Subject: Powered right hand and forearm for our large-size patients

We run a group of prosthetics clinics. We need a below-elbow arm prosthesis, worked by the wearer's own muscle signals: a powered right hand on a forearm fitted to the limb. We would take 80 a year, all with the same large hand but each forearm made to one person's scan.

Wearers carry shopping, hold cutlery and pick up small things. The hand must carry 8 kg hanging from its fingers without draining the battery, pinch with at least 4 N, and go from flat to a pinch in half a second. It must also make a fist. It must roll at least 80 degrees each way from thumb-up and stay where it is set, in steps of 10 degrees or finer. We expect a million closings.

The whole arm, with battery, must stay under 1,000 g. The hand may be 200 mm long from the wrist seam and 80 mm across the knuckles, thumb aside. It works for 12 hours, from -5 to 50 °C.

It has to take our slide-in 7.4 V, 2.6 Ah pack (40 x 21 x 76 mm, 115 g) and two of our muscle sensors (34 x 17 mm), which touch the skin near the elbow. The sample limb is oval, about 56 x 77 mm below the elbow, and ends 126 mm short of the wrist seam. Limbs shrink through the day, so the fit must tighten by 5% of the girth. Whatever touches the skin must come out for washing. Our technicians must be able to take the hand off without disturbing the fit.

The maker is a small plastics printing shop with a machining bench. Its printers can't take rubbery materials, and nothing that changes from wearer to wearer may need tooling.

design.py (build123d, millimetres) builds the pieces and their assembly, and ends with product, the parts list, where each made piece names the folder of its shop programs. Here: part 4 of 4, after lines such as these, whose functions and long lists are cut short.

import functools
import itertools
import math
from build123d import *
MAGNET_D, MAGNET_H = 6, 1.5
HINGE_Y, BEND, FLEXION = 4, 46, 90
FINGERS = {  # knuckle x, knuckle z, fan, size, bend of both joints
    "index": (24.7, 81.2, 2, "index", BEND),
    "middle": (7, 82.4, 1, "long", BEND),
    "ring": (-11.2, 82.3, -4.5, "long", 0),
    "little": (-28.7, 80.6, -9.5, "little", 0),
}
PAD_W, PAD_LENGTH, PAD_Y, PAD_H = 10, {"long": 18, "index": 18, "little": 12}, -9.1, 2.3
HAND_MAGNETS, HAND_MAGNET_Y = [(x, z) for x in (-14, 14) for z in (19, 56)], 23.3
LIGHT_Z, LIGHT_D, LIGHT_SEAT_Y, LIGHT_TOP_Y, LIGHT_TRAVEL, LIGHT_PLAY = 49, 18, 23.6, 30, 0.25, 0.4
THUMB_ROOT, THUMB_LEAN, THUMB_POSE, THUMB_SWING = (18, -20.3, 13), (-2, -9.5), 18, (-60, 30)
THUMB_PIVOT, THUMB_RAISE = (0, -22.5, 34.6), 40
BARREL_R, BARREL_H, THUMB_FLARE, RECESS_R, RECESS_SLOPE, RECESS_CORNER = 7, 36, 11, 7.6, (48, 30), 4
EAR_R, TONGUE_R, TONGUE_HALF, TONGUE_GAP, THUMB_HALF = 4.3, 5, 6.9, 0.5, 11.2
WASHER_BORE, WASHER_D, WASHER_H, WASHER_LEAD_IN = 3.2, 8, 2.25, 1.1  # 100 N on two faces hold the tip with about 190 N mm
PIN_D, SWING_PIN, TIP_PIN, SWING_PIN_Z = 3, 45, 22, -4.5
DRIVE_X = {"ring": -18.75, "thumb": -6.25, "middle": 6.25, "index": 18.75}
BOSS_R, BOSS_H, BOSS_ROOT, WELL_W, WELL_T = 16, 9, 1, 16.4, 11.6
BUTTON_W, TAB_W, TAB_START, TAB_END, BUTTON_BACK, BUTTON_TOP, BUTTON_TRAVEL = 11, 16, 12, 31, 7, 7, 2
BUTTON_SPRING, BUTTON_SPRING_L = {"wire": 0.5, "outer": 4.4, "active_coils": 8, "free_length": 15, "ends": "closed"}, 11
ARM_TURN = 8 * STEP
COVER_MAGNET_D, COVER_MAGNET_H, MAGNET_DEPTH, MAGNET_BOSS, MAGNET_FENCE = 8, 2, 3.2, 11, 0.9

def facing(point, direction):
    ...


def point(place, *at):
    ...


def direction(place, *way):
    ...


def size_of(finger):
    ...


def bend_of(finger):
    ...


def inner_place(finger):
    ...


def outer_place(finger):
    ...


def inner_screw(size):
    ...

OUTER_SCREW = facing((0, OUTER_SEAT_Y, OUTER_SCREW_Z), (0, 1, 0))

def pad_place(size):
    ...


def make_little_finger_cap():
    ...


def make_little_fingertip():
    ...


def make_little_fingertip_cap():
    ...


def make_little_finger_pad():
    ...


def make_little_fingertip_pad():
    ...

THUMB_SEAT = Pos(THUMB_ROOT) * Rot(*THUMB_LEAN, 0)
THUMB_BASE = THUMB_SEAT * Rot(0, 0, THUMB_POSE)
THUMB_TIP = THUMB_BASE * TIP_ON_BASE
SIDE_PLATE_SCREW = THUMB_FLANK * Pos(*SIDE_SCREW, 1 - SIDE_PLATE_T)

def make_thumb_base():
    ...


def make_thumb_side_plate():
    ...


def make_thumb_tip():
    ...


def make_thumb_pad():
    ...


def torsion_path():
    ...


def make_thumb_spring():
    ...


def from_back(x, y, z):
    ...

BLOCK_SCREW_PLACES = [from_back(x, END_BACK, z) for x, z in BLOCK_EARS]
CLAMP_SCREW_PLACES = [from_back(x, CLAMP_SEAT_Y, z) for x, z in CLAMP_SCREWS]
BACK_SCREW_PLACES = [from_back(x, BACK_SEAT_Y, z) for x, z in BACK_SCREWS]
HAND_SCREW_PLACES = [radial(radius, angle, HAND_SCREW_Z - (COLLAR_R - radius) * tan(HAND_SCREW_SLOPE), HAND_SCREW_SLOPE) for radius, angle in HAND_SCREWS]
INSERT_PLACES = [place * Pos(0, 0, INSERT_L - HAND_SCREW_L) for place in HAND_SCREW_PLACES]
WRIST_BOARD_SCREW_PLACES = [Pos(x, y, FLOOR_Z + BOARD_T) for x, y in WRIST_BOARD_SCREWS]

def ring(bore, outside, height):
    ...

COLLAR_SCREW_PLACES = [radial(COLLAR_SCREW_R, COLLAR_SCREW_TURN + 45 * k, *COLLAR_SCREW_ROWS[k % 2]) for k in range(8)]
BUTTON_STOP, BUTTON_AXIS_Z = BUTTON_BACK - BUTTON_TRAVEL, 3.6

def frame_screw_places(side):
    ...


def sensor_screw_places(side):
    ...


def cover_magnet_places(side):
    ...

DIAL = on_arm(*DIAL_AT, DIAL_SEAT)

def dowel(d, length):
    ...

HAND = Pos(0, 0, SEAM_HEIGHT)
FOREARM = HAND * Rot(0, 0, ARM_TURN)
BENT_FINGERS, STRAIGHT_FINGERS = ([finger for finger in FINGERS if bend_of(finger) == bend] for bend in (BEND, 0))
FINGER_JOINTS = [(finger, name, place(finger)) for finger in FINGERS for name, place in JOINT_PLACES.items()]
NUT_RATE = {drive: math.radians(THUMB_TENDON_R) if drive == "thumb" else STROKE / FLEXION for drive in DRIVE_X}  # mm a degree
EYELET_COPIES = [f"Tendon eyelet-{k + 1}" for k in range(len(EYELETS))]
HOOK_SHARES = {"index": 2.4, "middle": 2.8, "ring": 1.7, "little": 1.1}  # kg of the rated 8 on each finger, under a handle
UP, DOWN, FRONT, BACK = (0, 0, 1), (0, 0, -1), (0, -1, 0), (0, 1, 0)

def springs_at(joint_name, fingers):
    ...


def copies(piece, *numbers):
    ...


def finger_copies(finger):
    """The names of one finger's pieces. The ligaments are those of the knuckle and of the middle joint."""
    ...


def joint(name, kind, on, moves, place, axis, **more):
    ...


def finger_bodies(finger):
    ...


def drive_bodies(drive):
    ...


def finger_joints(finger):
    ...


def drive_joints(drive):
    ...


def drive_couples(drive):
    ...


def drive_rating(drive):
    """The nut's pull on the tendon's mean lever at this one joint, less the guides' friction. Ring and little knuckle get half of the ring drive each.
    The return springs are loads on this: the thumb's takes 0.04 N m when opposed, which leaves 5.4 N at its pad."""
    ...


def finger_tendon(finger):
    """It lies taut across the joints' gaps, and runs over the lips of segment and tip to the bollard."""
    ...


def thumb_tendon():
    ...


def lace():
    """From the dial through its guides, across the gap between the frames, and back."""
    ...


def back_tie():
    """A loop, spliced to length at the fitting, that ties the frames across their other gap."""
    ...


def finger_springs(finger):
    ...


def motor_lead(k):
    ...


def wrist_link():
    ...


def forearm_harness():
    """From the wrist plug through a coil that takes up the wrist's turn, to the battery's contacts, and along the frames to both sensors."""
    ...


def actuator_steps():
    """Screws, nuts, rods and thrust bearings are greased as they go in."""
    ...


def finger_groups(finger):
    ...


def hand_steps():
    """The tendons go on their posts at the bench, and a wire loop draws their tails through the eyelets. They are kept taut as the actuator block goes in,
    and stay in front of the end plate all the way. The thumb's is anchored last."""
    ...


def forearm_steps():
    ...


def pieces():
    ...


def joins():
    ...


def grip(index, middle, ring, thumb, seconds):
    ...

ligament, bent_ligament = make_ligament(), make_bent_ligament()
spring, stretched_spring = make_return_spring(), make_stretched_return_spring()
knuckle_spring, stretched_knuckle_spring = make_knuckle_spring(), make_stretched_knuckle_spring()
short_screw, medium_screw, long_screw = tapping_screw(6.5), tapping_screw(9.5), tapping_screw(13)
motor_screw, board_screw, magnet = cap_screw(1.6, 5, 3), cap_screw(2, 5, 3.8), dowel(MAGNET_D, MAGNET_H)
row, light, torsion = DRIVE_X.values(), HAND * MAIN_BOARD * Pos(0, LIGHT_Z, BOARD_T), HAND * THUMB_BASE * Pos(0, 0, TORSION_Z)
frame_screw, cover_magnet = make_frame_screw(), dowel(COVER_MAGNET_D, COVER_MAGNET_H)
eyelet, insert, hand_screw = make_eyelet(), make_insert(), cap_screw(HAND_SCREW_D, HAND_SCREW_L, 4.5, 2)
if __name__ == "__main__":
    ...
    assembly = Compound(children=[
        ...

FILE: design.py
        HAND * inner_place("little") * make_little_finger_cap(),  # Little finger cap-1
        HAND * inner_place("little") * pad_place("little") * make_little_finger_pad(),  # Little finger pad-1
        HAND * outer_place("little") * make_little_fingertip(),  # Little fingertip-1
        HAND * outer_place("little") * make_little_fingertip_cap(),  # Little fingertip cap-1
        HAND * outer_place("little") * make_little_fingertip_pad(),  # Little fingertip pad-1
        *[HAND * place * bent_ligament for finger, _, place in FINGER_JOINTS if bend_of(finger)],  # Bent ligament
        *[HAND * place * ligament for finger, _, place in FINGER_JOINTS if not bend_of(finger)],  # Ligament
        *[place * stretched_knuckle_spring for place in springs_at("knuckle", BENT_FINGERS)],  # Stretched knuckle spring
        *[place * stretched_spring for place in springs_at("middle", BENT_FINGERS)],  # Stretched return spring
        *[place * knuckle_spring for place in springs_at("knuckle", STRAIGHT_FINGERS)],  # Knuckle spring
        *[place * spring for place in springs_at("middle", STRAIGHT_FINGERS)],  # Return spring
        *[HAND * inner_place(finger) * inner_screw(size_of(finger)) * medium_screw for finger in FINGERS],  # Finger screw
        *[HAND * outer_place(finger) * OUTER_SCREW * medium_screw for finger in FINGERS],  # Fingertip screw
        HAND * THUMB_BASE * make_thumb_base(),  # Thumb base-1
        HAND * THUMB_BASE * make_thumb_side_plate(),  # Thumb side plate-1
        torsion * make_thumb_spring(),  # Thumb spring-1
        HAND * THUMB_SEAT * Pos(0, 0, SWING_PIN_Z) * dowel(PIN_D, SWING_PIN),  # Thumb pin-1
        HAND * THUMB_TIP * make_thumb_tip(),  # Thumb tip-1
        HAND * THUMB_TIP * make_thumb_pad(),  # Thumb pad-1
        HAND * THUMB_TIP * facing((-TIP_PIN / 2, 0, 0), (1, 0, 0)) * dowel(PIN_D, TIP_PIN),  # Thumb tip pin-1
        HAND * THUMB_TIP * facing((TONGUE_HALF - WASHER_H, 0, 0), (1, 0, 0)) * ring(WASHER_BORE, WASHER_D, WASHER_H),  # Disc spring stack-1
        *[HAND * place * short_screw for place in (THUMB_BASE * SIDE_PLATE_SCREW, *WRIST_BOARD_SCREW_PLACES)],  # Short screw
        *[FOREARM * place * short_screw for place in COLLAR_SCREW_PLACES],  # Short screw
        *[FOREARM * place * short_screw for side in (1, -1) for place in sensor_screw_places(side)],  # Short screw
        *[FOREARM * place * frame_screw for side in (1, -1) for place in frame_screw_places(side)],  # Frame screw
        *[HAND * place * medium_screw for place in BLOCK_SCREW_PLACES + BACK_SCREW_PLACES],  # Medium screw
        *[HAND * place * long_screw for place in CLAMP_SCREW_PLACES],  # Long screw
        *[HAND * place * hand_screw for place in HAND_SCREW_PLACES],  # Hand screw
        *[HAND * place * insert for place in INSERT_PLACES],  # Insert
        *[HAND * from_back(x, HAND_MAGNET_Y + lift, z) * magnet for lift in (-MAGNET_H, 0) for x, z in HAND_MAGNETS],  # Magnet
        *[FOREARM * place * Pos(0, 0, lift) * cover_magnet for lift in (-COVER_MAGNET_H, 0) for side in (1, -1) for place in cover_magnet_places(side)],  # Cover magnet
    ])

    product = {
        "name": "Hero Arm bionic prosthetic hand",
        "yearly": 80,
        "pieces": pieces(),
        "bodies": {
            "forearm": ["Wrist socket-1"],
            "hand": [*(f"{name}-1" for name in (
                "Palm", "Palm pad", "Knuckle clamp", "Back plate", "Hand cover", "Clutch plate", "Button spring", "Wrist plug", "Wrist header", "Wrist board",
                "Main board", "Board saddle", "Vibration motor", "Switch", "Motor plate", "End plate", "Thumb pin")),
                *(f"{name}-{k + 1}" for name, count in {"Guide rod": 2, "Rod screw": 4, "Motor": 4, "Motor screw": 8, "Bearing outer ring": 4, "Thrust housing washer": 4,
                                                        "Board screw": 2, "Medium screw": 8, "Long screw": 3, "Hand screw": 3, "Insert": 3, "Magnet": 8}.items() for k in range(count)),
                *copies("Short screw", 2, 3), *EYELET_COPIES, *(finger_copies(finger)["ligaments"][0] for finger in FINGERS)],
            **{name: body for finger in FINGERS for name, body in finger_bodies(finger).items()},
            "thumb": ["Thumb base-1", "Thumb side plate-1", "Short screw-1", "Thumb spring-1", "Disc spring stack-1"],
            "thumb tip": ["Thumb tip-1", "Thumb pad-1", "Thumb tip pin-1"],
            **{name: body for drive in DRIVE_X for name, body in drive_bodies(drive).items()},
            "wrist button": ["Wrist button-1"],
            "lit button": ["Lit button-1", "Switch plunger-1"],
            "dial": ["Dial knob-1"],
        },
        "joins": joins(),
        "joints": [
            joint("wrist", "hinge", "forearm", "hand", HAND, UP, range=[ARM_TURN - 90, ARM_TURN + 90], after={"wrist release": BUTTON_TRAVEL}, holds_by=["Wrist button-1", "Wrist collar-1"]),
            joint("wrist release", "slide", "hand", "wrist button", HAND * Pos(0, BOSS_R, BUTTON_AXIS_Z), FRONT, range=[0, BUTTON_TRAVEL]),
            *(hinge for finger in FINGERS for hinge in finger_joints(finger)),
            joint("thumb swing", "hinge", "hand", "thumb", HAND * THUMB_SEAT * Pos(0, 0, BARREL_H / 2), DOWN, range=THUMB_SWING),
            joint("thumb tuck", "hinge", "thumb", "thumb tip", HAND * THUMB_TIP, (-1, 0, 0), range=[0, THUMB_RAISE], holds_by=["Disc spring stack-1", "Thumb tip-1"]),
            *(part for drive in DRIVE_X for part in drive_joints(drive)),
            joint("lit button", "slide", "hand", "lit button", light, DOWN, range=[0, LIGHT_TRAVEL]),
            joint("dial", "hinge", "forearm", "dial", FOREARM * DIAL, UP, holds_by=["Dial base-1", "Dial knob-1"]),
        ],
        "stops": [{"joint": "wrist release", "at": BUTTON_TRAVEL, "between": ["Wrist button-1", "Clutch plate-1"]},
                  {"joint": "thumb tuck", "at": 0, "between": ["Thumb tip-1", "Thumb base-1"]}],
        # A tendon's lever changes as the finger bends, and its two joints share the stroke as the object lets them; the ratios are constant
        "couples": [*(couple for drive in DRIVE_X for couple in drive_couples(drive)),
                    {"follows": "little knuckle", "drive": "ring nut", "ratio": 1 / NUT_RATE["ring"], "cable": True},
                    *({"follows": f"{finger} second joint", "drive": f"{finger} knuckle", "ratio": 1, "cable": True} for finger in FINGERS)],
        # The motors close and open the hand. The rated load hangs on the screws, which lock themselves (lead angle 3.6 degrees) and need no current.
        "drives": [drive_rating(drive) for drive in DRIVE_X],
        "springs": [*(item for finger in FINGERS for item in finger_springs(finger)),
                    {"copy": "Thumb spring-1", "from": ["thumb", point(torsion, *(torsion_path() @ 0))], "to": ["hand", point(torsion, *(torsion_path() @ 1))]},
                    {"copy": "Button spring-1", "from": ["hand", point(HAND, 0, BUTTON_STOP, BUTTON_AXIS_Z)],
                     "to": ["wrist button", point(HAND, 0, BUTTON_STOP + BUTTON_SPRING_L, BUTTON_AXIS_Z)]}],
        # Rails: 7.4 V from the battery, 1.8 A with four motors running, and 3.8 A with all four stalled at their limit, through the wrist plug and the wrist board's 4 A fuse;
        #        3.3 V, 0.06 A and 0.13 A in bursts, from the main board's 0.25 A regulator, for controller, lights, beeper and vibration motor, and through Q2 (+3V3S) for encoders and sensors.
        # A long press of the button switches off: Q2 opens, and bridges and controller sleep, on less than 0.1 mA. The battery slides out to be charged in its cradle.
        # Motors: each has one bridge of a DRV8411, limited to 1.67 A, and its encoder two inputs of the controller, on one six-wire lead (J2 to J5).
        # Muscle sensors: two analogue inputs, through the forearm harness, the wrist board and the wrist link (J1).
        # There are no brakes, fans or stop button: the screws lock themselves, and the battery pulls out.
        "harnesses": [*map(motor_lead, (1, 2, 3, 4)), wrist_link(), forearm_harness()],
        # Polyethylene braid. A spliced running eye draws tight on the nut's post; ring and little finger share one tendon, which slides round theirs.
        # The other end takes two turns round its bollard, and ends in a stopper knot behind a slot. Eyes and knots aren't drawn
        "cables": [*map(finger_tendon, FINGERS), thumb_tendon(), lace(), back_tie()],
        "tools": [{"on": finger_copies(finger)["finger pad"], "at": point(HAND * inner_place(finger) * pad_place(size_of(finger)), 0, 0, PAD_H), "payload_kg": kg}
                  for finger, kg in HOOK_SHARES.items()],
        "carries": [{"on": [finger_copies(finger)["finger segment"] for finger in FINGERS], "newtons": 80, "way": way}
                    for way in (UP, direction(FOREARM, -1, 0, 0))],  # with the arm hanging, and with the forearm level
        "order": [*actuator_steps(), *(group for finger in FINGERS for group in finger_groups(finger)), *hand_steps(), *forearm_steps()],
        "show": [grip(0, 0, 0, THUMB_SWING[0], 0.7),  # open hand
                 grip(0, 0, 0, 0, 0.4), grip(52, 52, 0, 0, 0.8),  # tripod grip
                 {"light": True, "seconds": 0.3},
                 grip(0, 0, 0, THUMB_SWING[0], 0.8),
                 grip(74, 80, 82, THUMB_SWING[0], 1.3), grip(74, 80, 82, -50, 0.2),  # fist
                 {"move": {"wrist release": BUTTON_TRAVEL}, "seconds": 0.2}, {"move": {"wrist": 90}, "seconds": 0.7},
                 grip(0, 0, 0, THUMB_SWING[0], 1.3),
                 {"move": {"wrist": 0, "thumb tuck": THUMB_RAISE}, "seconds": 0.7}, {"move": {"wrist release": 0, "thumb tuck": 0}, "seconds": 0.3},
                 grip(BEND, BEND, 0, 0, 0.7)],
        "stands": False,
        "mounted": ["Elbow socket-1"],  # worn on the forearm
        "spec": {"grams": 900, "volts": 7.4, "watts": 1.5, "run_hours": 12, "celsius": [-5, 50]},
    }
